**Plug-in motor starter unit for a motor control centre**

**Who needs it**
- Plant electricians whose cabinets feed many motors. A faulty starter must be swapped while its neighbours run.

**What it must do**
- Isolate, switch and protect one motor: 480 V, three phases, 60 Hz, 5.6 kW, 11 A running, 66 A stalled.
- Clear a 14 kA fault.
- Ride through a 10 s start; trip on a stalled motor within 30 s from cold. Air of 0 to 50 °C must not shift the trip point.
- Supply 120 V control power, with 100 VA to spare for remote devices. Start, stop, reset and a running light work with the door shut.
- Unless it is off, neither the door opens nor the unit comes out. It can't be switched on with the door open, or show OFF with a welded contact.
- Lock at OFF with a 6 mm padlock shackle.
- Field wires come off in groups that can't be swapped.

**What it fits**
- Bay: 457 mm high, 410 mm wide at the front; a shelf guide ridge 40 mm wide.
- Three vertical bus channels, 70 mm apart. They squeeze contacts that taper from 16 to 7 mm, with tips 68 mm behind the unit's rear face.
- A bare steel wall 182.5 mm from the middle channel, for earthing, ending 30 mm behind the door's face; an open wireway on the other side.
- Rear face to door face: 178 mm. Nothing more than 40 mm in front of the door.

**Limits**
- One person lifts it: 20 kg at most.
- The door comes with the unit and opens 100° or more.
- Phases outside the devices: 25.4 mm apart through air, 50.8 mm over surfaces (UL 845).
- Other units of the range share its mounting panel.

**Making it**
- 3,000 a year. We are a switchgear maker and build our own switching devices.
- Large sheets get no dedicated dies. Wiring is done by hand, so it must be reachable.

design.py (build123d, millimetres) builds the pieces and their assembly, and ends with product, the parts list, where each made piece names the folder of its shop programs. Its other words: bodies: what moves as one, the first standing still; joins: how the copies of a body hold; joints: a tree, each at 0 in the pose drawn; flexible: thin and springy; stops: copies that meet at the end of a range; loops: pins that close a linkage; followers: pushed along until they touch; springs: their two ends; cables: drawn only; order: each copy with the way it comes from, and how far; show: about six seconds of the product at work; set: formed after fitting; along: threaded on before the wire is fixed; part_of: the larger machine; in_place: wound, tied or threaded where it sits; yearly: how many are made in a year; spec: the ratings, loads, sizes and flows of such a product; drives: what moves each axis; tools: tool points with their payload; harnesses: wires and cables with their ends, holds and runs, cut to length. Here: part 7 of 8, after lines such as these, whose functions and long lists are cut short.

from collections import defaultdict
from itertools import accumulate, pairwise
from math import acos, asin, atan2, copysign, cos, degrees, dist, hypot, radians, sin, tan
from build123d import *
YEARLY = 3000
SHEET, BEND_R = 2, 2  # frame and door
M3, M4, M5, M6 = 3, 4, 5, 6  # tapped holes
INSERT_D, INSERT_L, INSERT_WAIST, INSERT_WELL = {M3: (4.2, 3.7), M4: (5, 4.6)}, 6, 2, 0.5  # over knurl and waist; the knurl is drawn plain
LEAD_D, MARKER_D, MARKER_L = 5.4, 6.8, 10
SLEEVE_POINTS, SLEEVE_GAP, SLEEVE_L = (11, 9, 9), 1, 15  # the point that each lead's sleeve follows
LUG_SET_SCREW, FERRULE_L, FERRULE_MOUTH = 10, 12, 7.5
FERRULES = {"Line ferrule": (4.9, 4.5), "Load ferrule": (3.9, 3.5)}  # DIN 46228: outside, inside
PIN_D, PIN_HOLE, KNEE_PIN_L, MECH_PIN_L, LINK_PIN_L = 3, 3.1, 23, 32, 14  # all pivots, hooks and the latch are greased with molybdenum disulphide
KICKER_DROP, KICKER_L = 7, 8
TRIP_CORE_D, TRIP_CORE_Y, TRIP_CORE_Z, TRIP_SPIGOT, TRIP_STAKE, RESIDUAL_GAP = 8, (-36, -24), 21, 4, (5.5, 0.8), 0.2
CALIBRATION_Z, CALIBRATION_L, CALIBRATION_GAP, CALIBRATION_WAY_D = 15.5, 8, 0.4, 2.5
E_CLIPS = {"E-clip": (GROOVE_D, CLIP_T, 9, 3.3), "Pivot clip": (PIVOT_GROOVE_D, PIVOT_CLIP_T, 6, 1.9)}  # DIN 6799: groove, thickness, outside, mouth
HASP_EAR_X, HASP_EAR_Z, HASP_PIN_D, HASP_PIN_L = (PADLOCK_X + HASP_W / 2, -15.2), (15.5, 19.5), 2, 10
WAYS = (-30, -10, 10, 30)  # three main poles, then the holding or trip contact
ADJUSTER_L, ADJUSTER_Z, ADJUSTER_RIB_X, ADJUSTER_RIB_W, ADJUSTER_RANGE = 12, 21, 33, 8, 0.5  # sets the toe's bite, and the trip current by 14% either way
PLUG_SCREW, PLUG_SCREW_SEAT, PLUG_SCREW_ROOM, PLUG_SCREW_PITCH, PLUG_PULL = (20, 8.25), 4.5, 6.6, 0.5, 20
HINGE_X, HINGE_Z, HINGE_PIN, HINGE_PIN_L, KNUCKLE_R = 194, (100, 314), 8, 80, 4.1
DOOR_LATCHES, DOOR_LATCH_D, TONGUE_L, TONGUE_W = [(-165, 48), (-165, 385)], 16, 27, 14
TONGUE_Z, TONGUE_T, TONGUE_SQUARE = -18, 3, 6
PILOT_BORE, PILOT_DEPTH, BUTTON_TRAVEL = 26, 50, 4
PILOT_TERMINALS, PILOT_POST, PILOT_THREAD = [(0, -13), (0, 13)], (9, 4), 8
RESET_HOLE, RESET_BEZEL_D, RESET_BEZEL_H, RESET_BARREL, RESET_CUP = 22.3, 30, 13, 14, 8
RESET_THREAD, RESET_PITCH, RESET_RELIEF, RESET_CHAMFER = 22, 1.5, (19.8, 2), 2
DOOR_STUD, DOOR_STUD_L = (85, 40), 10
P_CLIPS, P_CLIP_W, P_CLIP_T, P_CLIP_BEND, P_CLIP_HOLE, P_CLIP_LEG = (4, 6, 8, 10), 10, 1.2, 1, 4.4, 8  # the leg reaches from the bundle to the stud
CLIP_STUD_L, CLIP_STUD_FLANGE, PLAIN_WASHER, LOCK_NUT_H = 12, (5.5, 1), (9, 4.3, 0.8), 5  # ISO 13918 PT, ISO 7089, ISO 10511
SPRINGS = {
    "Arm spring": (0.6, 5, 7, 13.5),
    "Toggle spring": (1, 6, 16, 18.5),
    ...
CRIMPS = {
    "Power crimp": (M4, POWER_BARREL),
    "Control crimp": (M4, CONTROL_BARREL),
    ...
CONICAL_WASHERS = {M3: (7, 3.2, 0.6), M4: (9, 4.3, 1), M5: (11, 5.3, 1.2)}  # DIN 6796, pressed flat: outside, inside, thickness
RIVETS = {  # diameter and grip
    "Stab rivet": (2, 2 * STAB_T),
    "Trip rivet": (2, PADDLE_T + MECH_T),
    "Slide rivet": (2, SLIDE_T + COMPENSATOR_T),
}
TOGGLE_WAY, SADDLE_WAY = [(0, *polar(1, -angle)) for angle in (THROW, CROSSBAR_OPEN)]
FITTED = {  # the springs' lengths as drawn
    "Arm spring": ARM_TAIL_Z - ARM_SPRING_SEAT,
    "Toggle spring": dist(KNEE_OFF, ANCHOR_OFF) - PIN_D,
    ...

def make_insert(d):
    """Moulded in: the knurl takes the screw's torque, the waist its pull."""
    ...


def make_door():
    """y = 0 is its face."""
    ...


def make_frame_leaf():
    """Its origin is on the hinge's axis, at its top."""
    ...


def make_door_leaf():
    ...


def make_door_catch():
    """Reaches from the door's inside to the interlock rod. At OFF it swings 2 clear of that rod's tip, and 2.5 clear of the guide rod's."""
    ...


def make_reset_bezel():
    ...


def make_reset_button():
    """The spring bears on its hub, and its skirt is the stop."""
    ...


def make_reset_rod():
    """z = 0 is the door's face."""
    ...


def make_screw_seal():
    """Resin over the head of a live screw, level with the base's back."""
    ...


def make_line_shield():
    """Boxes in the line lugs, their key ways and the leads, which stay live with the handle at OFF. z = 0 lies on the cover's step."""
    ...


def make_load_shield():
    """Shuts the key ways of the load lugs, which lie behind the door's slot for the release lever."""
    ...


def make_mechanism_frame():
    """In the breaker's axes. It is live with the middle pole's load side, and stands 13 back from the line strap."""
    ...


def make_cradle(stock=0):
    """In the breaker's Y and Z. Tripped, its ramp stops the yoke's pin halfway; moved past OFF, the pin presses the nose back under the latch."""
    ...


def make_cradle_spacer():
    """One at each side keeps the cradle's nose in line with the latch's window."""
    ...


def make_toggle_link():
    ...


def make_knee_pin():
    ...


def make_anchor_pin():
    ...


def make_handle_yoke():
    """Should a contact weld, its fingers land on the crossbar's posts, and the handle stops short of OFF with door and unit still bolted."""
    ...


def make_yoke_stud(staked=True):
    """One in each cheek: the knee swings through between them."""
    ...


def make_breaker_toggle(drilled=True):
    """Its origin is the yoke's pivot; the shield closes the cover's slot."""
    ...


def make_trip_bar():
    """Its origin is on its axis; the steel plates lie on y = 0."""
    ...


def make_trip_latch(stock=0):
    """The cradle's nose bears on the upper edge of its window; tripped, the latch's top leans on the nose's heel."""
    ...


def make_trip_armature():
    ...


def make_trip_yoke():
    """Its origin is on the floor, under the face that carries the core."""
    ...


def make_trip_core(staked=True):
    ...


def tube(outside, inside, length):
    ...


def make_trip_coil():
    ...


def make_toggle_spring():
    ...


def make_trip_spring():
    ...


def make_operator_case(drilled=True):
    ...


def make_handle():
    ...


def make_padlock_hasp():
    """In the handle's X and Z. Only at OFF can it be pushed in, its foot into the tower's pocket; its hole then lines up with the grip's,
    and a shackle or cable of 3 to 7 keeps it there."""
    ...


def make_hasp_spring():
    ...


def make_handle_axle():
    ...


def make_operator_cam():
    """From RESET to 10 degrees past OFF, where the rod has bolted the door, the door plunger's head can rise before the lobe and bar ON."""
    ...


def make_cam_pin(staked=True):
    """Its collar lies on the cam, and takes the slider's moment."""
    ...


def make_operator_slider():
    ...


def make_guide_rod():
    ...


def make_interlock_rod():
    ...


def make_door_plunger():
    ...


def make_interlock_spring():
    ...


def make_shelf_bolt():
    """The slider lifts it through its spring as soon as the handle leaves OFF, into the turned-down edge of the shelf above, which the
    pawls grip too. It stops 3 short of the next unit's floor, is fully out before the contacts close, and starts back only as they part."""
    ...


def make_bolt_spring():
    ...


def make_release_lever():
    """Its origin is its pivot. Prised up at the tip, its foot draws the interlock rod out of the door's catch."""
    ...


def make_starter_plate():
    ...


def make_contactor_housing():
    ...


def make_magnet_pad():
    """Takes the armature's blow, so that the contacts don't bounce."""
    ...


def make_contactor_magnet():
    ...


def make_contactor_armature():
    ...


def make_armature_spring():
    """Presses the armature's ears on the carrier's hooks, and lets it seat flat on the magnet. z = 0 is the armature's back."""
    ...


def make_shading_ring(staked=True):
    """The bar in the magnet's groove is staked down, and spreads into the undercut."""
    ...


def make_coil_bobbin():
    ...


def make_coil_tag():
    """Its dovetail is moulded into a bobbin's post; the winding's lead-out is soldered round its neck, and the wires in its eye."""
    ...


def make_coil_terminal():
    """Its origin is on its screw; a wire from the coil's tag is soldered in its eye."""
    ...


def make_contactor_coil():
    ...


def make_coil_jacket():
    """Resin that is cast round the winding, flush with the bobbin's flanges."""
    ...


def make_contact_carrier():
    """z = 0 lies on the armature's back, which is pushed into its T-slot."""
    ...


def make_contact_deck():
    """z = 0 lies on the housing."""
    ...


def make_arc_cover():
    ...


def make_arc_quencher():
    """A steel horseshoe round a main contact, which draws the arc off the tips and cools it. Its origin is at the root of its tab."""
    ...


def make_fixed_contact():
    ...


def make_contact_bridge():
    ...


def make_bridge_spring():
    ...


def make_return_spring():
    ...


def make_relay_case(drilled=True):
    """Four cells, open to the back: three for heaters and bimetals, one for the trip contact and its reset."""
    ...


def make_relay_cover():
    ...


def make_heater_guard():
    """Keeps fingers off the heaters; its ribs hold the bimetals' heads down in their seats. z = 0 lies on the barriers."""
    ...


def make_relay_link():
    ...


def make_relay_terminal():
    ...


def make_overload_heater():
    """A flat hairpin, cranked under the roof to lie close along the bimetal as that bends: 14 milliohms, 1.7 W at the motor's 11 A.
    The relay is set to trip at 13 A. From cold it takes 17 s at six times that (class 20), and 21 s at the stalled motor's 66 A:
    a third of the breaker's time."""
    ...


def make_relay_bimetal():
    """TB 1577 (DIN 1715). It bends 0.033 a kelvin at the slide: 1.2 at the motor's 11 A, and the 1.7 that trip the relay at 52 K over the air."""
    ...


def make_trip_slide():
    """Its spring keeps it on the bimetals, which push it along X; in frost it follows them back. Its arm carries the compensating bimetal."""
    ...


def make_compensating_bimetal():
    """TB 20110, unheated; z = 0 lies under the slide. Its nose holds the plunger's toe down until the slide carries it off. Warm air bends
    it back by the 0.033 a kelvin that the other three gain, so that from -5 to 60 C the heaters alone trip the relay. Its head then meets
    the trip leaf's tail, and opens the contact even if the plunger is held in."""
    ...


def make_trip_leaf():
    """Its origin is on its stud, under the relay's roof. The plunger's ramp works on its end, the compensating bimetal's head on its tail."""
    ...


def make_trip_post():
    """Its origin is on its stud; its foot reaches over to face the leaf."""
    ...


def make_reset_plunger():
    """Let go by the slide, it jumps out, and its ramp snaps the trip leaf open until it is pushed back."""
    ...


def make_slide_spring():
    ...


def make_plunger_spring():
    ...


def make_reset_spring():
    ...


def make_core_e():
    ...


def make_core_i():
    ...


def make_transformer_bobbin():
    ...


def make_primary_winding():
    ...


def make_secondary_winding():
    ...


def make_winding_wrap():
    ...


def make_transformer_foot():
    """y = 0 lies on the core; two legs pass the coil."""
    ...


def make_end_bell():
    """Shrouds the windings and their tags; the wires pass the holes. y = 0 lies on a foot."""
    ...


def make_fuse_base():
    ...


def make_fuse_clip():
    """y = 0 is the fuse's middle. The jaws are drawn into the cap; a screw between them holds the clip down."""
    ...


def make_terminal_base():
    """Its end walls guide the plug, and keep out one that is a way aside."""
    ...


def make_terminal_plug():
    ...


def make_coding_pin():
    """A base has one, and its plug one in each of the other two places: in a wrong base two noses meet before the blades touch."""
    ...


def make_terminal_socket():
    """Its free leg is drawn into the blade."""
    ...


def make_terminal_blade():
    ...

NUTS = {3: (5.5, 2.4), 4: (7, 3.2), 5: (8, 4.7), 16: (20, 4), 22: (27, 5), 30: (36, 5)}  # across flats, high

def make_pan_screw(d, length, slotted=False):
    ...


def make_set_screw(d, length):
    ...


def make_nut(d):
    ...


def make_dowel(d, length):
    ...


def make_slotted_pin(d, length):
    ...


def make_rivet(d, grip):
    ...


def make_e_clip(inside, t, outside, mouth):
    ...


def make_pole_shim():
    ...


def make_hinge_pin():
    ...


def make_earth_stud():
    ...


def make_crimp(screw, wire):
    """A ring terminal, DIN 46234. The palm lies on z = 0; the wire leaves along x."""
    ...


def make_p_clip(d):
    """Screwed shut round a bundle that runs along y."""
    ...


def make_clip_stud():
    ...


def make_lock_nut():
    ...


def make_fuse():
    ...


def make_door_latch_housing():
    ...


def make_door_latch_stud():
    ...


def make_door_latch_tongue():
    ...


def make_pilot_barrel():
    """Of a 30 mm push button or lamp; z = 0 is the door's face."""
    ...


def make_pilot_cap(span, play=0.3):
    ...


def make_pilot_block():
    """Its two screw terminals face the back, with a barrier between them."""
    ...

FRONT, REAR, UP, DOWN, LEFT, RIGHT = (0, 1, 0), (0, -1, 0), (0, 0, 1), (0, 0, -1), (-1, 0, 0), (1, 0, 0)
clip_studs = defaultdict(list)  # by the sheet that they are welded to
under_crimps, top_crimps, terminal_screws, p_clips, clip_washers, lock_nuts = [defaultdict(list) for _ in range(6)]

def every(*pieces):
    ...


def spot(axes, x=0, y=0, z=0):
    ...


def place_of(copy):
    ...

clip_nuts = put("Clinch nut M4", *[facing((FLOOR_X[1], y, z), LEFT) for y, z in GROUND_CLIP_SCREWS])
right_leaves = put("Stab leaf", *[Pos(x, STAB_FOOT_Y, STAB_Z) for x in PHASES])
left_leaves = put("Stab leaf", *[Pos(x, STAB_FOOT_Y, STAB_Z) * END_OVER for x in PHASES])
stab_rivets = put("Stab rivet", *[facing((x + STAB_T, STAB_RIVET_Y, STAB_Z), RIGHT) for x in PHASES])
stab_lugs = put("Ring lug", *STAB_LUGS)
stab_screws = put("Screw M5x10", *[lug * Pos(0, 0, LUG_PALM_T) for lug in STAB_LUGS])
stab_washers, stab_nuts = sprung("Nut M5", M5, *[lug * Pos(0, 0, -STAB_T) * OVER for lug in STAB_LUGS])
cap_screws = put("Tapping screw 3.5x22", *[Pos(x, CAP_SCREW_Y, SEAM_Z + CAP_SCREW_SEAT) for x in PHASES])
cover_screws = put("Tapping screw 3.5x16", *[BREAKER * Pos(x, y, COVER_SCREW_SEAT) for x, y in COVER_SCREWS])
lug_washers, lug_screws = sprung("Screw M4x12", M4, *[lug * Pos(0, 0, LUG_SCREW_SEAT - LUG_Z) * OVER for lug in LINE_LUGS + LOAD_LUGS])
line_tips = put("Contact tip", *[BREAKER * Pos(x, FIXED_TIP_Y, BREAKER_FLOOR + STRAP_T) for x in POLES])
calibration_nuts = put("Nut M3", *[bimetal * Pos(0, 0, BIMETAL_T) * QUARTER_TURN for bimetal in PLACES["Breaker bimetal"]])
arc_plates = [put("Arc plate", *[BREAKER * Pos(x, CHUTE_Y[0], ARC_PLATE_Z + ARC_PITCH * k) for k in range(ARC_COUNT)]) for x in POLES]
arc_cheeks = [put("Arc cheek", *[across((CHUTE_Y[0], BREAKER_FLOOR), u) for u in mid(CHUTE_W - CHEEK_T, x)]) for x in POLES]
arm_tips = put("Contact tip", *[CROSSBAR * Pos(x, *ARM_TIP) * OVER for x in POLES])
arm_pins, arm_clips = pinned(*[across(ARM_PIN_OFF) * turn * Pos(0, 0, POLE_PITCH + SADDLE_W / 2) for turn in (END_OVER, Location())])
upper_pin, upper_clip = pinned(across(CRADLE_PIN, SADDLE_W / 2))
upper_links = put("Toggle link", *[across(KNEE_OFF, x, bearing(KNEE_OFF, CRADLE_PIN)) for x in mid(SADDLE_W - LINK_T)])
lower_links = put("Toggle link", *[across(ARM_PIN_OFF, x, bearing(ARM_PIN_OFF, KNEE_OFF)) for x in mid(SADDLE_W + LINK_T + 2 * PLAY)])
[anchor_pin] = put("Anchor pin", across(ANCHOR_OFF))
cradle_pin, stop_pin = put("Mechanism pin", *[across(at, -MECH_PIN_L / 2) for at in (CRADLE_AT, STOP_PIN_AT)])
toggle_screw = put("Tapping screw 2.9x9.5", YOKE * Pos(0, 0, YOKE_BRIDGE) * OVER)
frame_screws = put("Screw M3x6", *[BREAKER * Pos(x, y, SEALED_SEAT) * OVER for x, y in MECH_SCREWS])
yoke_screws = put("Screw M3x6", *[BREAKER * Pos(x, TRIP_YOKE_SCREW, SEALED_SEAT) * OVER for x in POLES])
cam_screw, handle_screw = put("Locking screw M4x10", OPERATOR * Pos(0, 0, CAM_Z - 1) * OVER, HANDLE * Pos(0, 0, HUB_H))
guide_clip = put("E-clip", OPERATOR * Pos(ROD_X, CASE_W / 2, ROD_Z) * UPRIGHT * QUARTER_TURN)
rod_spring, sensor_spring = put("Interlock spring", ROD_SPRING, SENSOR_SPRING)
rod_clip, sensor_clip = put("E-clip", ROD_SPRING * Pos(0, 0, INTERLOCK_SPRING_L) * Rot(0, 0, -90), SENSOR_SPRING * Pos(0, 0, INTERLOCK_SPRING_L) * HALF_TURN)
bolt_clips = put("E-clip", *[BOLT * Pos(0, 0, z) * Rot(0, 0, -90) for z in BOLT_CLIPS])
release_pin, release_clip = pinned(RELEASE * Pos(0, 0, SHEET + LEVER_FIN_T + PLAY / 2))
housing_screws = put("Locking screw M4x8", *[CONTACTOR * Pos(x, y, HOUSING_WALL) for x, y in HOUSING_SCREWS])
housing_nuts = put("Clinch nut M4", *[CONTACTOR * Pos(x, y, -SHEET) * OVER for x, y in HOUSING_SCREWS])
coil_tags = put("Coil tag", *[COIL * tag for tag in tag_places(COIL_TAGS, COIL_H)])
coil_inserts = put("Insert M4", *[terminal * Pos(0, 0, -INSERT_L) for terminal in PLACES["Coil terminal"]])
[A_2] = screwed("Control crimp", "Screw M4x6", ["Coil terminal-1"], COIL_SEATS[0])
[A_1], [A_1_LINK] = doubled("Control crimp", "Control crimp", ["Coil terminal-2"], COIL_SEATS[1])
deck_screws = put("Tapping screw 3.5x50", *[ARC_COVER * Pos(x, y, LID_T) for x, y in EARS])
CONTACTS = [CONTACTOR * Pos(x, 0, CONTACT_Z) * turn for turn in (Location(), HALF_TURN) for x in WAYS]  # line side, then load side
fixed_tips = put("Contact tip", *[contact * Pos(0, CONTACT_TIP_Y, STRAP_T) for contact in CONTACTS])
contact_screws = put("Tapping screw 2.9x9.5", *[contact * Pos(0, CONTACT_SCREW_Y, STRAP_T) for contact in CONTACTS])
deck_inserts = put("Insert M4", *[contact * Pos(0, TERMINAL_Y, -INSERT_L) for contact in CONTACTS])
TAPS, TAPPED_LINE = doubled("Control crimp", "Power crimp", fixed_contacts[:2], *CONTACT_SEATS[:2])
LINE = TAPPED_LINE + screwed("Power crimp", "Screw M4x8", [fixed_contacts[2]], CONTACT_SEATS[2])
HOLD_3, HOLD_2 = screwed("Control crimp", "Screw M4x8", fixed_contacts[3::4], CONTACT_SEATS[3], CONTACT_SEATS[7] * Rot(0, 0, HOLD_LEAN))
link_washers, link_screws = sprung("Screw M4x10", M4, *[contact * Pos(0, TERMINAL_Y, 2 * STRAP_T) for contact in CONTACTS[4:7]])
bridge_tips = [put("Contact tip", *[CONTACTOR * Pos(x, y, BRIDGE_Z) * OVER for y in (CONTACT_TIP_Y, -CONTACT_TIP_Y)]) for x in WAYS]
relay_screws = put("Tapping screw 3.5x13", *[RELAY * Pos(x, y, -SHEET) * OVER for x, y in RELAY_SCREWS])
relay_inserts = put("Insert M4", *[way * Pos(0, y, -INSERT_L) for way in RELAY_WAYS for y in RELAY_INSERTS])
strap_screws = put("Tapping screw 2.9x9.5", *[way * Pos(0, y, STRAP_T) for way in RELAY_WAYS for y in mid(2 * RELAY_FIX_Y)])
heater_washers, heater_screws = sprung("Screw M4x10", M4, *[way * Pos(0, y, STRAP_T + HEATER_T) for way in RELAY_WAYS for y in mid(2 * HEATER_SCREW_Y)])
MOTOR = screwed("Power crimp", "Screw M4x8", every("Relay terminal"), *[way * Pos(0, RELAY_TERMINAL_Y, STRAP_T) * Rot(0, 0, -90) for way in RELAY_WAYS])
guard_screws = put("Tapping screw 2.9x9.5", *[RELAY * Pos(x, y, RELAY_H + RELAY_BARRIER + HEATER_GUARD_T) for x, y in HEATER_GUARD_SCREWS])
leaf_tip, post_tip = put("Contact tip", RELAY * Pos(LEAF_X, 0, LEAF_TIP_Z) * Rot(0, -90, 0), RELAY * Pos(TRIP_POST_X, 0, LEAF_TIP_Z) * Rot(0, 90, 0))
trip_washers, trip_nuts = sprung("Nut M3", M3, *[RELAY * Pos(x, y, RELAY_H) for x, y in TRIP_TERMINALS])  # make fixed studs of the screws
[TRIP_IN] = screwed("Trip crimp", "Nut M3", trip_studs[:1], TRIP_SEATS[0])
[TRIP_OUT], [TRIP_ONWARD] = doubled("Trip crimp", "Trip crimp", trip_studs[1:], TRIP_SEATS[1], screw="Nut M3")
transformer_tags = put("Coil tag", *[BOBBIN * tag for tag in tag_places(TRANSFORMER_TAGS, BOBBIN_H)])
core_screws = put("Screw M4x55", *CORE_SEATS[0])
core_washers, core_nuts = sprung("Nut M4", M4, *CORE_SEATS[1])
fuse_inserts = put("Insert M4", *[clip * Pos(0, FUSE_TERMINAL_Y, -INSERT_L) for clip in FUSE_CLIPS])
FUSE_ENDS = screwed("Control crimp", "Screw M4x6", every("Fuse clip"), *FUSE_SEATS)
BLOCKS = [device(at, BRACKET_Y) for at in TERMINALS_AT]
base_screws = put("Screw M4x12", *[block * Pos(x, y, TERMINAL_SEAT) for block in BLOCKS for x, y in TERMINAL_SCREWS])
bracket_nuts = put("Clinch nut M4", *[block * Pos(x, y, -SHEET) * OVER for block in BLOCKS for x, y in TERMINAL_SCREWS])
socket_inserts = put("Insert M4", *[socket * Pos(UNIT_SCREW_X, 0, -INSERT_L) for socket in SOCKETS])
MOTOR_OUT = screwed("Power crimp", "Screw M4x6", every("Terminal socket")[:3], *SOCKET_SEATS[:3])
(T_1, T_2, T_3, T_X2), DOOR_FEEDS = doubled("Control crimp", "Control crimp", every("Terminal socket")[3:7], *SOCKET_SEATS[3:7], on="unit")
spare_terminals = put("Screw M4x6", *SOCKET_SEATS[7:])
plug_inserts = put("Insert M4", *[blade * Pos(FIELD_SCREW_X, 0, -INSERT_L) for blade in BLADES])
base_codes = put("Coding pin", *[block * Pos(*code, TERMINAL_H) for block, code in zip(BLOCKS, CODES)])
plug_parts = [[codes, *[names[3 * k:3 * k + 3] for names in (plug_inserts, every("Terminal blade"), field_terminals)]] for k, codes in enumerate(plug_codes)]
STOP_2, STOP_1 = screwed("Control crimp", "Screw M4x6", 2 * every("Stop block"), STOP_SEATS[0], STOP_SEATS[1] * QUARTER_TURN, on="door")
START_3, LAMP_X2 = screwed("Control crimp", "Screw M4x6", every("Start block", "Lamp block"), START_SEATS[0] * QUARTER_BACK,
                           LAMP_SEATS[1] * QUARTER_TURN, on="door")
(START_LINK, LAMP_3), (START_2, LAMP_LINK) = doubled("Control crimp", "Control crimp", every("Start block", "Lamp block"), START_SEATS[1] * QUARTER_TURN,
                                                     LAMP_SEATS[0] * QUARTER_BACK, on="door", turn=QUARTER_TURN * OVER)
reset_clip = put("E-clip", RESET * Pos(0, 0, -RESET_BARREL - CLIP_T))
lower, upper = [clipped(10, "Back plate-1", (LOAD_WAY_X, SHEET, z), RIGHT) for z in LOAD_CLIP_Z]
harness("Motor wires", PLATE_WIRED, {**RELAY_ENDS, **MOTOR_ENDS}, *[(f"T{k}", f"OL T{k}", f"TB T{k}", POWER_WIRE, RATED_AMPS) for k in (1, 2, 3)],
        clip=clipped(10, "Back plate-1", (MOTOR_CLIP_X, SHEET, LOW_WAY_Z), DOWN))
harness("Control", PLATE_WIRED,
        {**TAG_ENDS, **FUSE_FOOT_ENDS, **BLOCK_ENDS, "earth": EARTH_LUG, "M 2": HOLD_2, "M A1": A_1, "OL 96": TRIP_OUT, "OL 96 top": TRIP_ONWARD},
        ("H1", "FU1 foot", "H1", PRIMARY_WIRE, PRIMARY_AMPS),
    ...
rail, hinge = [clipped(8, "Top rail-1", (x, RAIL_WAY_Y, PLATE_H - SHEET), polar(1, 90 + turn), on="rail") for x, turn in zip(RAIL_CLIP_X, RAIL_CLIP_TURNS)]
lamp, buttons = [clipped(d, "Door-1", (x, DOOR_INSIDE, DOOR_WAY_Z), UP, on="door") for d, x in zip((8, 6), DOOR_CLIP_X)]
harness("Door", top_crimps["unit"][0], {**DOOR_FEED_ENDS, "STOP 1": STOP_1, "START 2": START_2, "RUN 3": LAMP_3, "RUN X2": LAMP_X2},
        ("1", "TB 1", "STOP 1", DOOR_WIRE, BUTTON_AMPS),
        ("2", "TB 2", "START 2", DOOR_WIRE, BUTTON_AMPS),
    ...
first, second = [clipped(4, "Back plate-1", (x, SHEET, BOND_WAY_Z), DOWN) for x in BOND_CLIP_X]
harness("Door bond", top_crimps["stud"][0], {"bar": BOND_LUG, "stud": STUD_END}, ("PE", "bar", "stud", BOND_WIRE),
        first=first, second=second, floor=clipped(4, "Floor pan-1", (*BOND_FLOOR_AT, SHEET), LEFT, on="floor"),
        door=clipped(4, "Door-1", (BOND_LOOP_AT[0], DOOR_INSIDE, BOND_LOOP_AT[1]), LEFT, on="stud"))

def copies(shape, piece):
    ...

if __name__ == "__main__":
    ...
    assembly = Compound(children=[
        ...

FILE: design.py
        *copies(make_e_clip(*E_CLIPS["Pivot clip"]), "Pivot clip"),  # Pivot clip
        *copies(make_dowel(PIN_D, LINK_PIN_L), "Link pin"),  # Link pin
        *copies(make_toggle_link(), "Toggle link"),  # Toggle link
        *copies(make_knee_pin(), "Knee pin"),  # Knee pin
        *copies(make_anchor_pin(), "Anchor pin"),  # Anchor pin
        *copies(make_dowel(PIN_D, MECH_PIN_L), "Mechanism pin"),  # Mechanism pin
        *copies(make_mechanism_frame(), "Mechanism frame"),  # Mechanism frame
        *copies(make_cradle(), "Cradle"),  # Cradle
        *copies(make_cradle_spacer(), "Cradle spacer"),  # Cradle spacer
        *copies(make_dowel(PIN_D, KICKER_L), "Kicker pin"),  # Kicker pin
        *copies(make_handle_yoke(), "Handle yoke"),  # Handle yoke
        *copies(make_yoke_stud(), "Yoke stud"),  # Yoke stud
        *copies(make_breaker_toggle(), "Breaker toggle"),  # Breaker toggle
        *copies(make_pan_screw(2.9, 9.5), "Tapping screw 2.9x9.5"),  # Tapping screw 2.9x9.5
        *copies(make_toggle_spring(), "Toggle spring"),  # Toggle spring
        *copies(make_pan_screw(3, 6), "Screw M3x6"),  # Screw M3x6
        *copies(make_trip_bar(), "Trip bar"),  # Trip bar
        *copies(make_trip_latch(), "Trip latch"),  # Trip latch
        *copies(make_trip_armature(), "Trip armature"),  # Trip armature
        *copies(make_rivet(*RIVETS["Trip rivet"]), "Trip rivet"),  # Trip rivet
        *copies(make_trip_spring(), "Trip spring"),  # Trip spring
        *copies(make_trip_yoke(), "Trip yoke"),  # Trip yoke
        *copies(make_trip_core(), "Trip core"),  # Trip core
        *copies(make_trip_coil(), "Trip coil"),  # Trip coil
        *copies(make_pole_shim(), "Pole shim"),  # Pole shim
        *copies(make_screw_seal(), "Screw seal"),  # Screw seal
        *copies(make_line_shield(), "Line shield"),  # Line shield
        *copies(make_load_shield(), "Load shield"),  # Load shield
        *copies(tube(*FERRULES["Line ferrule"], FERRULE_L), "Line ferrule"),  # Line ferrule
        *copies(tube(*FERRULES["Load ferrule"], FERRULE_L), "Load ferrule"),  # Load ferrule
        *copies(make_operator_case(), "Operator case"),  # Operator case
        *copies(make_pan_screw(3.5, 32), "Tapping screw 3.5x32"),  # Tapping screw 3.5x32
        *copies(make_handle(), "Handle"),  # Handle
        *copies(make_padlock_hasp(), "Padlock hasp"),  # Padlock hasp
        *copies(make_hasp_spring(), "Hasp spring"),  # Hasp spring
        *copies(make_slotted_pin(HASP_PIN_D, HASP_PIN_L), "Hasp pin"),  # Hasp pin
        *copies(make_handle_axle(), "Handle axle"),  # Handle axle
        *copies(make_operator_cam(), "Operator cam"),  # Operator cam
        *copies(make_cam_pin(), "Cam pin"),  # Cam pin
        *copies(make_pan_screw(4, 10), "Locking screw M4x10"),  # Locking screw M4x10
        *copies(tube(12, 4.3, 1), "Cam washer"),  # Cam washer
        *copies(make_operator_slider(), "Operator slider"),  # Operator slider
        *copies(make_guide_rod(), "Guide rod"),  # Guide rod
        *copies(make_interlock_rod(), "Interlock rod"),  # Interlock rod
        *copies(make_door_plunger(), "Door plunger"),  # Door plunger
        *copies(make_interlock_spring(), "Interlock spring"),  # Interlock spring
        *copies(make_e_clip(*E_CLIPS["E-clip"]), "E-clip"),  # E-clip
        *copies(make_shelf_bolt(), "Shelf bolt"),  # Shelf bolt
        *copies(make_bolt_spring(), "Bolt spring"),  # Bolt spring
        *copies(make_release_lever(), "Release lever"),  # Release lever
        *copies(make_starter_plate(), "Starter plate"),  # Starter plate
        *copies(make_contactor_housing(), "Contactor housing"),  # Contactor housing
        *copies(make_pan_screw(4, 8), "Locking screw M4x8"),  # Locking screw M4x8
        *copies(make_magnet_pad(), "Magnet pad"),  # Magnet pad
        *copies(make_contactor_magnet(), "Contactor magnet"),  # Contactor magnet
        *copies(make_shading_ring(), "Shading ring"),  # Shading ring
        *copies(make_coil_bobbin(), "Coil bobbin"),  # Coil bobbin
        *copies(make_coil_tag(), "Coil tag"),  # Coil tag
        *copies(make_coil_terminal(), "Coil terminal"),  # Coil terminal
        *copies(make_contactor_coil(), "Contactor coil"),  # Contactor coil
        *copies(make_coil_jacket(), "Coil jacket"),  # Coil jacket
        *copies(make_contactor_armature(), "Contactor armature"),  # Contactor armature
        *copies(make_armature_spring(), "Armature spring"),  # Armature spring
        *copies(make_contact_carrier(), "Contact carrier"),  # Contact carrier
        *copies(make_return_spring(), "Return spring"),  # Return spring
        *copies(make_contact_deck(), "Contact deck"),  # Contact deck
        *copies(make_arc_cover(), "Arc cover"),  # Arc cover
        *copies(make_arc_quencher(), "Arc quencher"),  # Arc quencher
        *copies(make_pan_screw(3.5, 50), "Tapping screw 3.5x50"),  # Tapping screw 3.5x50
        *copies(make_fixed_contact(), "Fixed contact"),  # Fixed contact
        *copies(make_contact_bridge(), "Contact bridge"),  # Contact bridge
        *copies(make_bridge_spring(), "Bridge spring"),  # Bridge spring
        *copies(make_relay_case(), "Relay case"),  # Relay case
        *copies(make_relay_cover(), "Relay cover"),  # Relay cover
        *copies(make_pan_screw(3.5, 13), "Tapping screw 3.5x13"),  # Tapping screw 3.5x13
        *copies(make_relay_link(), "Relay link"),  # Relay link
        *copies(make_relay_terminal(), "Relay terminal"),  # Relay terminal
        *copies(make_overload_heater(), "Overload heater"),  # Overload heater
        *copies(make_relay_bimetal(), "Relay bimetal"),  # Relay bimetal
        *copies(make_heater_guard(), "Heater guard"),  # Heater guard
        *copies(make_trip_slide(), "Trip slide"),  # Trip slide
        *copies(make_compensating_bimetal(), "Compensating bimetal"),  # Compensating bimetal
        *copies(make_rivet(*RIVETS["Slide rivet"]), "Slide rivet"),  # Slide rivet
        *copies(make_slide_spring(), "Slide spring"),  # Slide spring
        *copies(make_trip_leaf(), "Trip leaf"),  # Trip leaf
        *copies(make_trip_post(), "Trip post"),  # Trip post
        *copies(make_pan_screw(3, 20), "Screw M3x20"),  # Screw M3x20
        *copies(tube(*CONICAL_WASHERS[M3]), "Conical washer M3"),  # Conical washer M3
        *copies(make_set_screw(M4, ADJUSTER_L), "Relay adjusting screw"),  # Relay adjusting screw
        *copies(make_crimp(*CRIMPS["Power crimp"]), "Power crimp"),  # Power crimp
        *copies(make_crimp(*CRIMPS["Control crimp"]), "Control crimp"),  # Control crimp
        *copies(make_crimp(*CRIMPS["Trip crimp"]), "Trip crimp"),  # Trip crimp
        *copies(make_crimp(*CRIMPS["Earth crimp"]), "Earth crimp"),  # Earth crimp
        *copies(make_crimp(*CRIMPS["Bond crimp"]), "Bond crimp"),  # Bond crimp
        *copies(make_nut(3), "Nut M3"),  # Nut M3
        *copies(make_reset_plunger(), "Reset plunger"),  # Reset plunger
        *copies(make_plunger_spring(), "Plunger spring"),  # Plunger spring
        *copies(make_core_e(), "Core E"),  # Core E
        *copies(make_core_i(), "Core I"),  # Core I
        *copies(make_transformer_bobbin(), "Transformer bobbin"),  # Transformer bobbin
        *copies(make_primary_winding(), "Primary winding"),  # Primary winding
        *copies(make_secondary_winding(), "Secondary winding"),  # Secondary winding
        *copies(make_winding_wrap(), "Winding wrap"),  # Winding wrap
        *copies(make_transformer_foot(), "Transformer foot"),  # Transformer foot
        *copies(make_end_bell(), "End bell"),  # End bell
        *copies(make_nut(4), "Nut M4"),  # Nut M4
        *copies(make_fuse_base(), "Fuse base"),  # Fuse base
        *copies(make_fuse_clip(), "Fuse clip"),  # Fuse clip
        *copies(make_pan_screw(2.2, 6.5), "Tapping screw 2.2x6.5"),  # Tapping screw 2.2x6.5
        *copies(make_insert(M4), "Insert M4"),  # Insert M4
        *copies(make_pan_screw(4, 6), "Screw M4x6"),  # Screw M4x6
        *copies(make_pan_screw(4, 12), "Screw M4x12"),  # Screw M4x12
        *copies(make_fuse(), "Primary fuse"),  # Primary fuse
        *copies(make_fuse(), "Secondary fuse"),  # Secondary fuse
        *copies(make_terminal_base(), "Terminal base"),  # Terminal base
        *copies(make_terminal_plug(), "Terminal plug"),  # Terminal plug
        *copies(make_terminal_socket(), "Terminal socket"),  # Terminal socket
        *copies(make_terminal_blade(), "Terminal blade"),  # Terminal blade
        *copies(make_coding_pin(), "Coding pin"),  # Coding pin
        *copies(make_insert(M3), "Insert M3"),  # Insert M3
        *copies(make_pan_screw(3, 10), "Screw M3x10"),  # Screw M3x10
        *copies(make_door(), "Door"),  # Door
        *copies(make_frame_leaf(), "Frame leaf"),  # Frame leaf
        *copies(make_door_leaf(), "Door leaf"),  # Door leaf
        *copies(make_hinge_pin(), "Hinge pin"),  # Hinge pin
        *copies(make_door_catch(), "Door catch"),  # Door catch
        *copies(make_door_latch_housing(), "Door latch housing"),  # Door latch housing
        *copies(make_door_latch_stud(), "Door latch stud"),  # Door latch stud
        *copies(make_door_latch_tongue(), "Door latch tongue"),  # Door latch tongue
        *copies(make_nut(DOOR_LATCH_D), "Door latch nut"),  # Door latch nut
        *copies(make_earth_stud(), "Earth stud"),  # Earth stud
        *copies(make_clip_stud(), "Clip stud"),  # Clip stud
        *copies(make_p_clip(4), "P-clip 4"),  # P-clip 4
        *copies(make_p_clip(6), "P-clip 6"),  # P-clip 6
        *copies(make_p_clip(8), "P-clip 8"),  # P-clip 8
        *copies(make_p_clip(10), "P-clip 10"),  # P-clip 10
        *copies(tube(*PLAIN_WASHER), "Washer M4"),  # Washer M4
        *copies(make_lock_nut(), "Lock nut M4"),  # Lock nut M4
        *copies(make_pilot_barrel(), "Lamp barrel"),  # Lamp barrel
        *copies(make_pilot_cap((2, 22), play=0), "Lamp cap"),  # Lamp cap
        *copies(make_pilot_block(), "Lamp block"),  # Lamp block
        *copies(make_nut(30), "Pilot nut"),  # Pilot nut
        *copies(make_pilot_barrel(), "Start barrel"),  # Start barrel
        *copies(make_pilot_cap((2 + BUTTON_TRAVEL, 12)), "Start cap"),  # Start cap
        *copies(make_pilot_block(), "Start block"),  # Start block
        *copies(make_pilot_barrel(), "Stop barrel"),  # Stop barrel
        *copies(make_pilot_cap((2 + BUTTON_TRAVEL, 18)), "Stop cap"),  # Stop cap
        *copies(make_pilot_block(), "Stop block"),  # Stop block
        *copies(make_reset_bezel(), "Reset bezel"),  # Reset bezel
        *copies(make_nut(22), "Reset nut"),  # Reset nut
        *copies(make_reset_button(), "Reset button"),  # Reset button
        *copies(make_reset_rod(), "Reset rod"),  # Reset rod
        *copies(make_reset_spring(), "Reset spring"),  # Reset spring
    ])


# The product

WHITE, GREY, CREAM, BLACK, RED = "#d9d9de paint", "#7d8285 paint", "#d6d2b0 plastic", "black plastic", "#c0281e plastic"
YELLOW_ZINC, ZINC, TIN = "#a39257 steel", "zinc steel", "tin"
DOOR_LATCH, PATCH = "quarter-turn latch M16, slotted, grip 18", "with a locking patch DIN 267-28"


def made(material, finish, *names, **more):
    return {name: {"folder": name.lower().replace(" ", "_"), "material": material, "finish": finish, **more} for name in names}


def bought(name, material, finish, grams, *threads):
    return {"bought": name, "material": material, "finish": finish, "grams": grams, **({"threads": list(threads)} if threads else {})}


def thread(male, d, pitch, start, end, at=(0, 0)):
    return {"male": male, "d": d, "pitch": pitch, "from": [*at, start], "to": [*at, end]}


def pilot_device(name, unit, colour, lens=False):
    inner, outer = [[thread(male, PILOT_BORE, 1, 4, 12)] * lens for male in (False, True)]  # a lens screws in
    terminals = [thread(False, M4, 0.7, -PILOT_DEPTH, PILOT_THREAD - PILOT_DEPTH, at) for at in PILOT_TERMINALS]
    return {f"{name} barrel": bought(unit, "zinc", "chrome", 45, thread(True, 30, 1.5, 0, -20), *inner),
            f"{name} cap": bought(unit, "PC", f"{colour} plastic", 4, *outer),
            f"{name} block": bought(unit, "PA66", "grey plastic", 30, thread(False, 30, 1.5, -16, -21), *terminals)}


def step(copies, way=FRONT, travel=100):
    return {"put": [copies] if isinstance(copies, str) else copies, "from": way, "travel": travel}


def moves(copies, *path):
    return {"put": [copies] if isinstance(copies, str) else copies, "path": [[far * v for v in way] for way, far in path]}


def group(name, first, *steps):
    return {"group": name, "steps": [{"put": [first]}, *steps]}


def joint(name, kind, on, at, axis, span=None, **more):
    return {"name": name, "type": kind, "on": on, "moves": name, "at": at, "axis": axis, **({"range": list(span)} if span else {}), **more}


def stop(name, at, *between):
    return {"joint": name, "at": at, "between": list(between)}


def spring(copy, first, second):
    axes = place_of(copy)
    return {"copy": copy, "from": [first, spot(axes)], "to": [second, spot(axes, z=FITTED[copy.rpartition("-")[0]])]}


def clip_steps(on, *path):
    """The clips come in round their bundles, and are screwed shut."""
    return [moves(names[on], *path) for names in (p_clips, clip_washers, lock_nuts)]


UNLATCHED = {"door latch 1": 90, "door latch 2": 90}
UNSCREWED = 360 * PLUG_PULL / PLUG_SCREW_PITCH
PRESSED_NUTS = {"Hinge frame-1": clip_nuts, "Earth bar-1": every("Clinch nut M5"), "Terminal bracket-1": bracket_nuts, "Starter plate-1": housing_nuts}
MOULDED_IN = {
    "Contactor housing-1": coil_inserts, "Contact deck-1": deck_inserts, "Relay case-1": relay_inserts, "Fuse base-1": fuse_inserts,
    **{f"Terminal base-{k + 1}": [*socket_inserts[3 * k:3 * k + 3], f"Insert M3-{k + 1}"] for k in range(len(BLOCKS))},
    **{f"Terminal plug-{k + 1}": plug_inserts[3 * k:3 * k + 3] for k in range(len(BLOCKS))},
}

STAB_ORDER = [
    *[group(f"stab {k}", right_leaves[k], step(left_leaves[k], LEFT), step(stab_rivets[k], UP), step(stab_lugs[k]), step(stab_screws[k]),
            step(stab_washers[k], REAR), step(stab_nuts[k], REAR)) for k in range(3)],
    group("stab block", "Stab base-1", *[step(f"@stab {k}", UP) for k in range(3)], step("Stab cap-1", UP), step(cap_screws, UP)),
]

BREAKER_ORDER = [
    *[group(f"line {k}", f"Line strap-{k + 1}", step(line_tips[k])) for k in range(3)],
    *[group(f"load {k}", f"Load strap-{k + 1}", step(f"Breaker heater-{k + 1}", UP), step(f"Breaker bimetal-{k + 1}", UP),
            step(calibration_nuts[k], DOWN), step(f"Calibration screw-{k + 1}", DOWN)) for k in range(3)],
    *[group(f"arm {k}", f"Contact arm-{k + 1}", step(arm_tips[k], REAR)) for k in range(3)],
    *[group(f"release {k}", f"Trip yoke-{k + 1}", step(f"Trip core-{k + 1}", DOWN), step(f"Trip coil-{k + 1}", DOWN),
            step(f"Pole shim-{k + 1}", DOWN)) for k in range(3)],
    *[group(f"chute {k}", arc_cheeks[k][0], step(arc_plates[k], LEFT), step(arc_cheeks[k][1], LEFT)) for k in range(3)],
    group("toggle", "Handle yoke-1", step("Breaker toggle-1", TOGGLE_WAY), step(toggle_screw, [-v for v in TOGGLE_WAY]), step(anchor_pin, LEFT)),
    group("cradle", "Cradle-1", step("Kicker pin-1", LEFT), step(upper_links[0], RIGHT), step(upper_links[1], LEFT), step(upper_pin, LEFT),
          step(upper_clip, FRONT, 20)),
    group("linkage", "Crossbar-1", step(every("Arm spring"), SADDLE_WAY), *[step(f"@arm {k}", SADDLE_WAY) for k in range(3)],
          step(lower_links), step("Link pin-1", LEFT, LINK_PIN_L + 2), step(arm_pins[0], RIGHT), step(arm_pins[1], LEFT), step(arm_clips, FRONT, 20),
          step("@cradle"), step("Knee pin-1", LEFT)),
    group("trip bar", "Trip bar-1", step(every("Trip latch", "Trip armature"), UP), step(every("Trip rivet"), UP)),
    group("mechanism", "Mechanism frame-1", step("@linkage", DOWN), step(every("Cradle spacer"), UP), step([cradle_pin, stop_pin], LEFT),
          step("@toggle", TOGGLE_WAY), step("Yoke stud-1", LEFT, 12), step("Yoke stud-2", RIGHT, 12), step(every("Toggle spring"), DOWN),
          step("@trip bar", DOWN)),
    group("breaker", "Breaker base-1", *[step(f"@{part} {k}") for part in ("line", "load", "release") for k in range(3)], step(yoke_screws, REAR),
          step(every("Breaker lug")), step(lug_washers, REAR), step(lug_screws, REAR), step(every("Lug set screw")), step("Trip spring-1"),
          step("@mechanism"), step(frame_screws, REAR), *[step(f"@chute {k}") for k in range(3)], step(every("Arc barrier")),
          step("Breaker cover-1"), step(cover_screws), {"put": every("Screw seal"), "in_place": "poured"}),
]

OPERATOR_ORDER = [
    group("cam", "Handle axle-1", step("Operator cam-1", REAR), step(["Cam pin-1", "Cam washer-1"], REAR), step(cam_screw, REAR)),
    group("handle", "Handle-1", step("Hasp spring-1"), step("Padlock hasp-1"), step("Hasp pin-1", UP)),
    group("operator", "Operator case-1", step("@cam", REAR, 130), step("@handle"), step(handle_screw), step("Door plunger-1", REAR),
          step(sensor_spring), step(sensor_clip, LEFT), step("Release lever-1", DOWN), step(release_pin, LEFT), step(release_clip, FRONT, 20),
          step("Operator slider-1", REAR), step("Guide rod-1", DOWN, 110), step(guide_clip, FRONT, 20), step(rod_spring, REAR),
          step("Interlock rod-1", DOWN, 120), moves(rod_clip, (REAR, 30)), step("Bolt spring-1", REAR), step("Shelf bolt-1", UP), moves(bolt_clips, (REAR, 30))),
]

STARTER_ORDER = [
    # The tags of both bobbins, and all inserts, lie in the mould before the plastic comes
    group("coil", "Coil bobbin-1", step(coil_tags), {"put": ["Contactor coil-1"], "in_place": "wound"}, {"put": ["Coil jacket-1"], "in_place": "poured"}),
    *[group(f"contact {k}", contact, step(fixed_tips[k])) for k, contact in enumerate(every("Fixed contact"))],
    *[group(f"bridge {k}", bridge, step(bridge_tips[k], REAR)) for k, bridge in enumerate(every("Contact bridge"))],
    group("carrier", "Contact carrier-1", step("Armature spring-1", REAR), step("Contactor armature-1", UP)),
    group("deck", "Contact deck-1", step(deck_inserts), *[step(f"@contact {k}") for k in range(len(CONTACTS))], step(contact_screws),
          step("@carrier", REAR), *[moves(f"@bridge {k}", (FRONT, 6.5), (UP, 70)) for k in range(len(WAYS))], step(every("Bridge spring"), UP)),
    group("arc cover", "Arc cover-1", step(every("Arc quencher"), REAR)),
    group("trip leaf", "Trip leaf-1", step(leaf_tip, RIGHT)),
    group("trip post", "Trip post-1", step(post_tip, LEFT)),
    group("trip slide", "Trip slide-1", moves("Compensating bimetal-1", (REAR, 30)), step(every("Slide rivet")), step("Reset plunger-1", UP),
          step("Slide spring-1", LEFT)),
    group("relay", "Relay case-1", step(relay_inserts), step(every("Relay bimetal")), step("@trip post", REAR), step("@trip leaf", REAR),
          step(every("Screw M3x20"), REAR), step(trip_washers), step(trip_nuts),
          *[step(part, REAR) for part in ("@trip slide", "Plunger spring-1", "Relay cover-1")], step("Relay adjusting screw-1", LEFT)),
    group("magnet", "Contactor magnet-1", step(every("Shading ring"))),
    group("starter", "Starter plate-1", step(housing_nuts, REAR), step("Contactor housing-1"), step(housing_screws), step("Magnet pad-1"),
          step("@magnet"), step("@coil"), step(coil_inserts), step(every("Coil terminal")), step(every("Return spring")),
          step("@deck"), step("@arc cover"), step(deck_screws),
          step("@relay"), step(relay_screws, REAR), step(every("Relay link", "Relay terminal")), step(link_washers), step(strap_screws + link_screws),
          moves(every("Overload heater"), (LEFT, 1.25), (FRONT, 100)), step(heater_washers), step(heater_screws), step("Heater guard-1"),
          step(guard_screws)),
]

CONTROL_ORDER = [
    group("windings", "Transformer bobbin-1", step(transformer_tags),
          *[{"put": [name], "in_place": "wound"} for name in every("Primary winding", "Secondary winding", "Winding wrap")]),
    group("transformer", "Core E-1", step("@windings"), step("Core I-1"), step("Transformer foot-1", UP), step("Transformer foot-2", DOWN),
          step("End bell-1", UP), step("End bell-2", DOWN), step(core_screws, UP), step(core_washers, DOWN), step(core_nuts, DOWN)),
    group("fuse block", "Fuse base-1", step(fuse_inserts), step(every("Fuse clip")), step(every("Tapping screw 2.2x6.5"))),
    group("terminals", "Terminal bracket-1", step(bracket_nuts, REAR), *[step(base) for base in every("Terminal base")], step(base_screws),
          step(socket_inserts + every("Insert M3") + base_codes), step(every("Terminal socket")), step(spare_terminals)),
    *[group(f"plug {k}", f"Terminal plug-{k + 1}", step(codes, REAR), *map(step, parts)) for k, (codes, *parts) in enumerate(plug_parts)],
]

DOOR_ORDER = [
    group("reset", "Reset rod-1", step("Reset button-1")),
    group("door", "Door-1", step(every("Door leaf", "Door catch", "Earth stud") + clip_studs["Door-1"], REAR),
          *[step([f"Door latch housing-{k}", f"Door latch stud-{k}"]) for k in (1, 2)], step(every("Door latch nut"), REAR),
          *[step([f"{name} barrel-1", f"{name} cap-1"]) for name in ("Lamp", "Start", "Stop")], step(every("Pilot nut"), REAR),
          step(every("Lamp block", "Start block", "Stop block"), REAR), step("Reset bezel-1"), step("Reset nut-1", REAR), step("Reset spring-1"),
          step("@reset", FRONT, 110), step(reset_clip, RIGHT, 20),
          step(under_crimps["door"], REAR), step(top_crimps["door"], REAR), step(terminal_screws["door"], REAR), *clip_steps("door", (REAR, 100))),
]

product = {
    "name": "Plug-in motor starter unit",
    "yearly": YEARLY,
    "part_of": "motor control centre",
    "pieces": {
        **made("steel DC01", WHITE, "Back plate", "Floor pan"),
        **made("steel DC01", GREY, "Top rail", "Terminal bracket", "Door"),
        **made("mild steel S235", GREY, "Side frame", "Door catch"),
        **made("structural steel S355", GREY, "Hinge frame", "Door leaf"),
        **made("structural steel S355", YELLOW_ZINC, "Frame leaf", "Padlock hasp"),
        **made("steel DC01", YELLOW_ZINC, "Latch pawl", "Starter plate", "Transformer foot", "Operator cam", "Operator slider", "Release lever"),
        **made("steel DC01", ZINC, "Mechanism frame", "Handle yoke", "Toggle link", "Cradle", "Trip latch", "Trip armature", "Trip yoke", "Arc quencher"),
        **made("steel DC01", ZINC, "Arc plate", set=True),
        **made("free-cutting steel 11SMnPb30", YELLOW_ZINC, "Latch shaft", "Handle axle", "Reset rod", "Shelf bolt"),
        **made("alloy steel 42CrMo4", "blackened steel", "Knee pin", "Anchor pin"),
        **made("cold-heading steel C10C", YELLOW_ZINC, "Guide rod", "Interlock rod", "Door plunger"),
        **made("free-cutting steel 11SMnPb30", "blackened steel", "Pivot pin"),
        **made("cold-heading steel C10C", ZINC, "Trip core", "Yoke stud", "Cam pin", set=True),
        **made("aluminium 6061-T6", TIN, "Breaker lug"),
        **made("aluminium 6061-T6", "aluminium", "Reset bezel", threads=[thread(True, RESET_THREAD, RESET_PITCH, -SHEET, -RESET_BARREL)]),
        **made("BMC", CREAM, "Stab base", "Stab cap", "Terminal base", "Terminal plug"),
        **made("BMC", BLACK, "Breaker base", "Breaker cover", "Breaker toggle", "Crossbar", "Trip bar", "Operator case", "Fuse base", "Relay case",
               "Relay cover", "Contact carrier", "End bell"),
        **made("BMC", "dark grey plastic", "Contactor housing", "Contact deck", "Arc cover", "Heater guard"),
        **made("BMC", RED, "Reset plunger"),
        **made("PA6-GF30 V0", RED, "Handle", "Coding pin"),
        **made("PA6-GF30 V0", "#24508f plastic", "Reset button"),
        **made("PBT-GF30 V0", "white plastic", "Coil bobbin", "Transformer bobbin"),
        **made("vulcanised fibre", "#96744c card", "Window guard", "Arc cheek", "Arc barrier"),
        **made("vulcanised fibre", "#26262a card", "Line shield"),
        **made("silicone", "#a8452c rubber", "Magnet pad"),
        **made("GPO-3 laminate", "#a03c30 plastic", "Trip slide", "Load shield"),
        **made("copper CuCr1Zr", "#968670 metal", "Stab leaf"),
        **made("copper ETP", "copper", "Contact arm", "Contact bridge"),
        **made("copper ETP", "copper", "Shading ring", set=True),
        **made("copper ETP", "silver", "Line strap", "Load strap", "Fixed contact"),
        **made("copper ETP", TIN, "Relay link", "Relay terminal", "Earth bar"),
        **made("brass C260", "brass", "Terminal blade", "Trip post", "Cradle spacer"),
        **made("brass C260", TIN, "Coil tag", "Coil terminal"),
        **made("copper CuCr1Zr", TIN, "Ground clip", flexible=True),
        **made("phosphor bronze", TIN, "Fuse clip", "Terminal socket", "Trip leaf", flexible=True),
        **made("silver contact AgSnO2", "silver", "Contact tip"),
        **made("bimetal strip steel", "steel", "Breaker bimetal", "Relay bimetal", "Compensating bimetal"),
        **made("nichrome", "steel", "Overload heater", "Breaker heater"),
        **made("electrical steel M400-50A", "steel", "Contactor magnet", "Contactor armature", "Core E", "Core I"),
        **made("copper winding", "copper", "Trip coil", "Contactor coil", "Primary winding", "Secondary winding"),
        **made("insulation winding", "#d8c890 card", "Winding wrap"),
        **made("cast epoxy", "#7a3b22 plastic", "Coil jacket", "Screw seal"),
        **made("stainless spring steel 301", "stainless steel", "Armature spring", flexible=True),
        **made("spring steel", "steel", *SPRINGS),
        **{f"Hex screw M5x{length}": bought(f"slotted hexagon washer head screw M5x{length}, serrated, class 8.8", "steel", YELLOW_ZINC, grams,
                                           thread(True, M5, 0.8, 0, -length)) for length, grams in ((10, 2.8), (12, 3))},
        "Screw M5x30": bought("slotted cheese head screw ISO 1207 M5x30", "steel", YELLOW_ZINC, 5, thread(True, M5, 0.8, 0, -30)),
        "Screw M4x55": bought("pan head screw DIN 7985 M4x55", "steel", YELLOW_ZINC, 5, thread(True, M4, 0.7, 0, -55)),
        **{f"Screw {size}": {"bought": f"ISO7045 {size}", "finish": YELLOW_ZINC} for size in ("M4x10", "M4x12")},
        **{f"Screw {size}": {"bought": f"ISO7045 {size}"} for size in ("M3x6", "M3x10", "M3x20", "M4x6", "M4x8", "M5x8", "M5x10")},
        **{f"Tapping screw {size}": {"bought": f"TAPPING {size}"} for size in ("2.2x6.5", "2.9x9.5", "3.5x13", "3.5x16", "3.5x32", "3.5x50")},
        "Tapping screw 3.5x22": bought("slotted pan head tapping screw DIN 7971 3.5x22", "steel", YELLOW_ZINC, 1.5, thread(True, 3.5, -1.3, 0, -22)),
        **{f"Nut {size}": {"bought": f"ISO4032 {size}"} for size in ("M3", "M4", "M5")},
        "Lug set screw": {"bought": f"ISO4026 M6x{LUG_SET_SCREW}"},
        "Calibration screw": bought(f"set screw DIN 913 M3x{CALIBRATION_L}, {PATCH}", "steel", ZINC, 0.3, thread(True, M3, 0.5, 0, -CALIBRATION_L)),
        "Relay adjusting screw": bought(f"set screw DIN 913 M4x{ADJUSTER_L}, {PATCH}", "steel", ZINC, 0.8, thread(True, M4, 0.7, 0, -ADJUSTER_L)),
        **{f"Locking screw M4x{length}": bought(f"pan head screw DIN 7985 M4x{length}, {PATCH}", "steel", YELLOW_ZINC, grams, thread(True, M4, 0.7, 0, -length))
           for length, grams in ((8, 1.6), (10, 1.75))},
        **{f"Conical washer M{d}": bought(f"conical washer DIN 6796 M{d}", "steel", ZINC, grams) for d, grams in ((M3, 0.14), (M4, 0.4), (M5, 0.7))},
        "Wave washer": {"bought": "DIN137 M8"},
        **{name: {"bought": f"DIN6799 {sizes[0]}"} for name, sizes in E_CLIPS.items()},
        "Link pin": {"bought": f"ISO2338 {PIN_D}x{LINK_PIN_L}"},
        "Hasp pin": {**bought(f"slotted spring pin ISO 8752 {HASP_PIN_D} x {HASP_PIN_L}, heavy duty", "spring steel", "oiled spring steel", 0.15), "flexible": True},
        "Mechanism pin": bought(f"hardened dowel pin ISO 8734 A {PIN_D} x {MECH_PIN_L}", "bearing steel 100Cr6, hardened", "steel", 1.8),
        "Kicker pin": {"bought": f"ISO2338 {PIN_D}x{KICKER_L}"},
        **{name: {"bought": f"RIVET {d}x{grip:g}"} for name, (d, grip) in RIVETS.items()},
        "Strap rivet": {**bought("flat head rivet DIN 7338 4 x 10", "steel", ZINC, 1.2), "set": True},
        "Flange nut M6": bought("serrated flange nut M6, class 8, DIN 6923", "steel, class 8", YELLOW_ZINC, 3.8, thread(False, 6, 1, 0, 6)),
        "Flange nut M5": bought("serrated flange nut M5, class 8, DIN 6923", "steel, class 8", YELLOW_ZINC, 1.9, thread(False, M5, 0.8, 0, 5)),
        **{f"Clinch nut {size}": {"bought": f"CLINCH {size}"} for size in ("M4", "M5")},
        "Latch spacer": bought("spacer sleeve 8.2 x 18 x 4", "steel", YELLOW_ZINC, 6),
        "Cam washer": bought("large washer DIN 9021 M4", "steel", ZINC, 0.8),
        "Hinge pin": bought(f"clevis pin ISO 2341 A {HINGE_PIN} x {HINGE_PIN_L}", "steel", ZINC, 35),
        "Earth stud": bought("earthing weld stud M4x10, large flange", "steel", "copper", 1.6, thread(True, 4, 0.7, 1, DOOR_STUD_L)),
        **{f"Insert M{d}": bought(f"knurled mould-in insert M{d} x {INSERT_L}, with a waist", "brass", "brass", grams,
                                  thread(False, d, pitch, 0, INSERT_L)) for d, pitch, grams in ((M3, 0.5, 0.3), (M4, 0.7, 0.4))},
        "Ring lug": bought("bare ring terminal 10 mm2, M5", "copper, tinned", TIN, 4),
        "Power crimp": bought("bare ring terminal 6 mm2, M4, DIN 46234", "copper, tinned", TIN, 1.5),
        "Control crimp": bought("bare ring terminal 2.5 mm2, M4, DIN 46234", "copper, tinned", TIN, 0.8),
        "Trip crimp": bought("bare ring terminal 2.5 mm2, M3, DIN 46234", "copper, tinned", TIN, 0.7),
        "Earth crimp": bought("bare ring terminal 2.5 mm2, M5, DIN 46234", "copper, tinned", TIN, 0.9),
        "Bond crimp": bought("bare ring terminal 6 mm2, M5, DIN 46234", "copper, tinned", TIN, 1.6),
        "Line ferrule": bought("bare wire-end ferrule 10 mm2 x 12, DIN 46228", "copper, tinned", TIN, 0.3),
        "Load ferrule": bought("bare wire-end ferrule 6 mm2 x 12, DIN 46228", "copper, tinned", TIN, 0.25),
        "Clip stud": bought(f"weld stud M4 x {CLIP_STUD_L}, ISO 13918 PT, steel 4.8, copper plated", "steel", "copper", 1.05,
                            thread(True, M4, 0.7, 2, CLIP_STUD_L)),
        **{f"P-clip {d}": {**bought(f"nylon P-clip {d} mm, {P_CLIP_W} wide, M4, black", "PA66", BLACK, 0.35 + d / 20), "flexible": True} for d in P_CLIPS},
        "Washer M4": {"bought": "ISO7089 M4"},
        "Lock nut M4": {"bought": "ISO10511 M4"},
        "Lead marker": bought(f"wire marker sleeve {LEAD_D} x {MARKER_L}", "PVC", "#e6e2d2 plastic", 0.2),
        "Lead sleeve": bought(f"heat-shrink sleeve 9.5 x {SLEEVE_L}", "polyolefin", "#6e2a2e plastic", 0.25),
        "Pole shim": bought(f"self-adhesive polyester disc {TRIP_CORE_D} x {RESIDUAL_GAP}", "PET", "white plastic", 0.01),
        "Primary fuse": bought("fuse 10x38, 600 V 1 A, time delay", "ceramic", "white ceramic", 8),
        "Secondary fuse": bought("fuse 10x38, 250 V 2 A, time delay", "ceramic", "white ceramic", 8),
        "Door latch housing": bought(DOOR_LATCH, "zinc", "chrome", 16, thread(True, DOOR_LATCH_D, 1, 0, -17)),
        "Door latch stud": bought(DOOR_LATCH, "zinc", "chrome", 16, thread(False, M4, 0.7, TONGUE_Z - TONGUE_T, TONGUE_Z + 7)),
        "Door latch tongue": bought(DOOR_LATCH, "steel", ZINC, 10),
        "Door latch nut": bought(DOOR_LATCH, "steel", ZINC, 4, thread(False, DOOR_LATCH_D, 1, 0, 4)),
        **pilot_device("Lamp", "signal lamp 30 mm, LED, 120 V AC 1 W, screw terminals", "red", lens=True),
        **pilot_device("Start", "industrial push button 30 mm, momentary, 1 NO, 600 V 10 A", "green"),
        **pilot_device("Stop", "industrial push button 30 mm, momentary, 1 NC, 600 V 10 A", "red"),
        "Pilot nut": bought("panel nut M30 x 1.5", "zinc", ZINC, 12, thread(False, 30, 1.5, 0, 5)),
        "Reset nut": bought("panel nut M22 x 1.5, hexagon 27, 5 thick", "steel", ZINC, 10, thread(False, 22, 1.5, 0, NUTS[22][1])),
    },
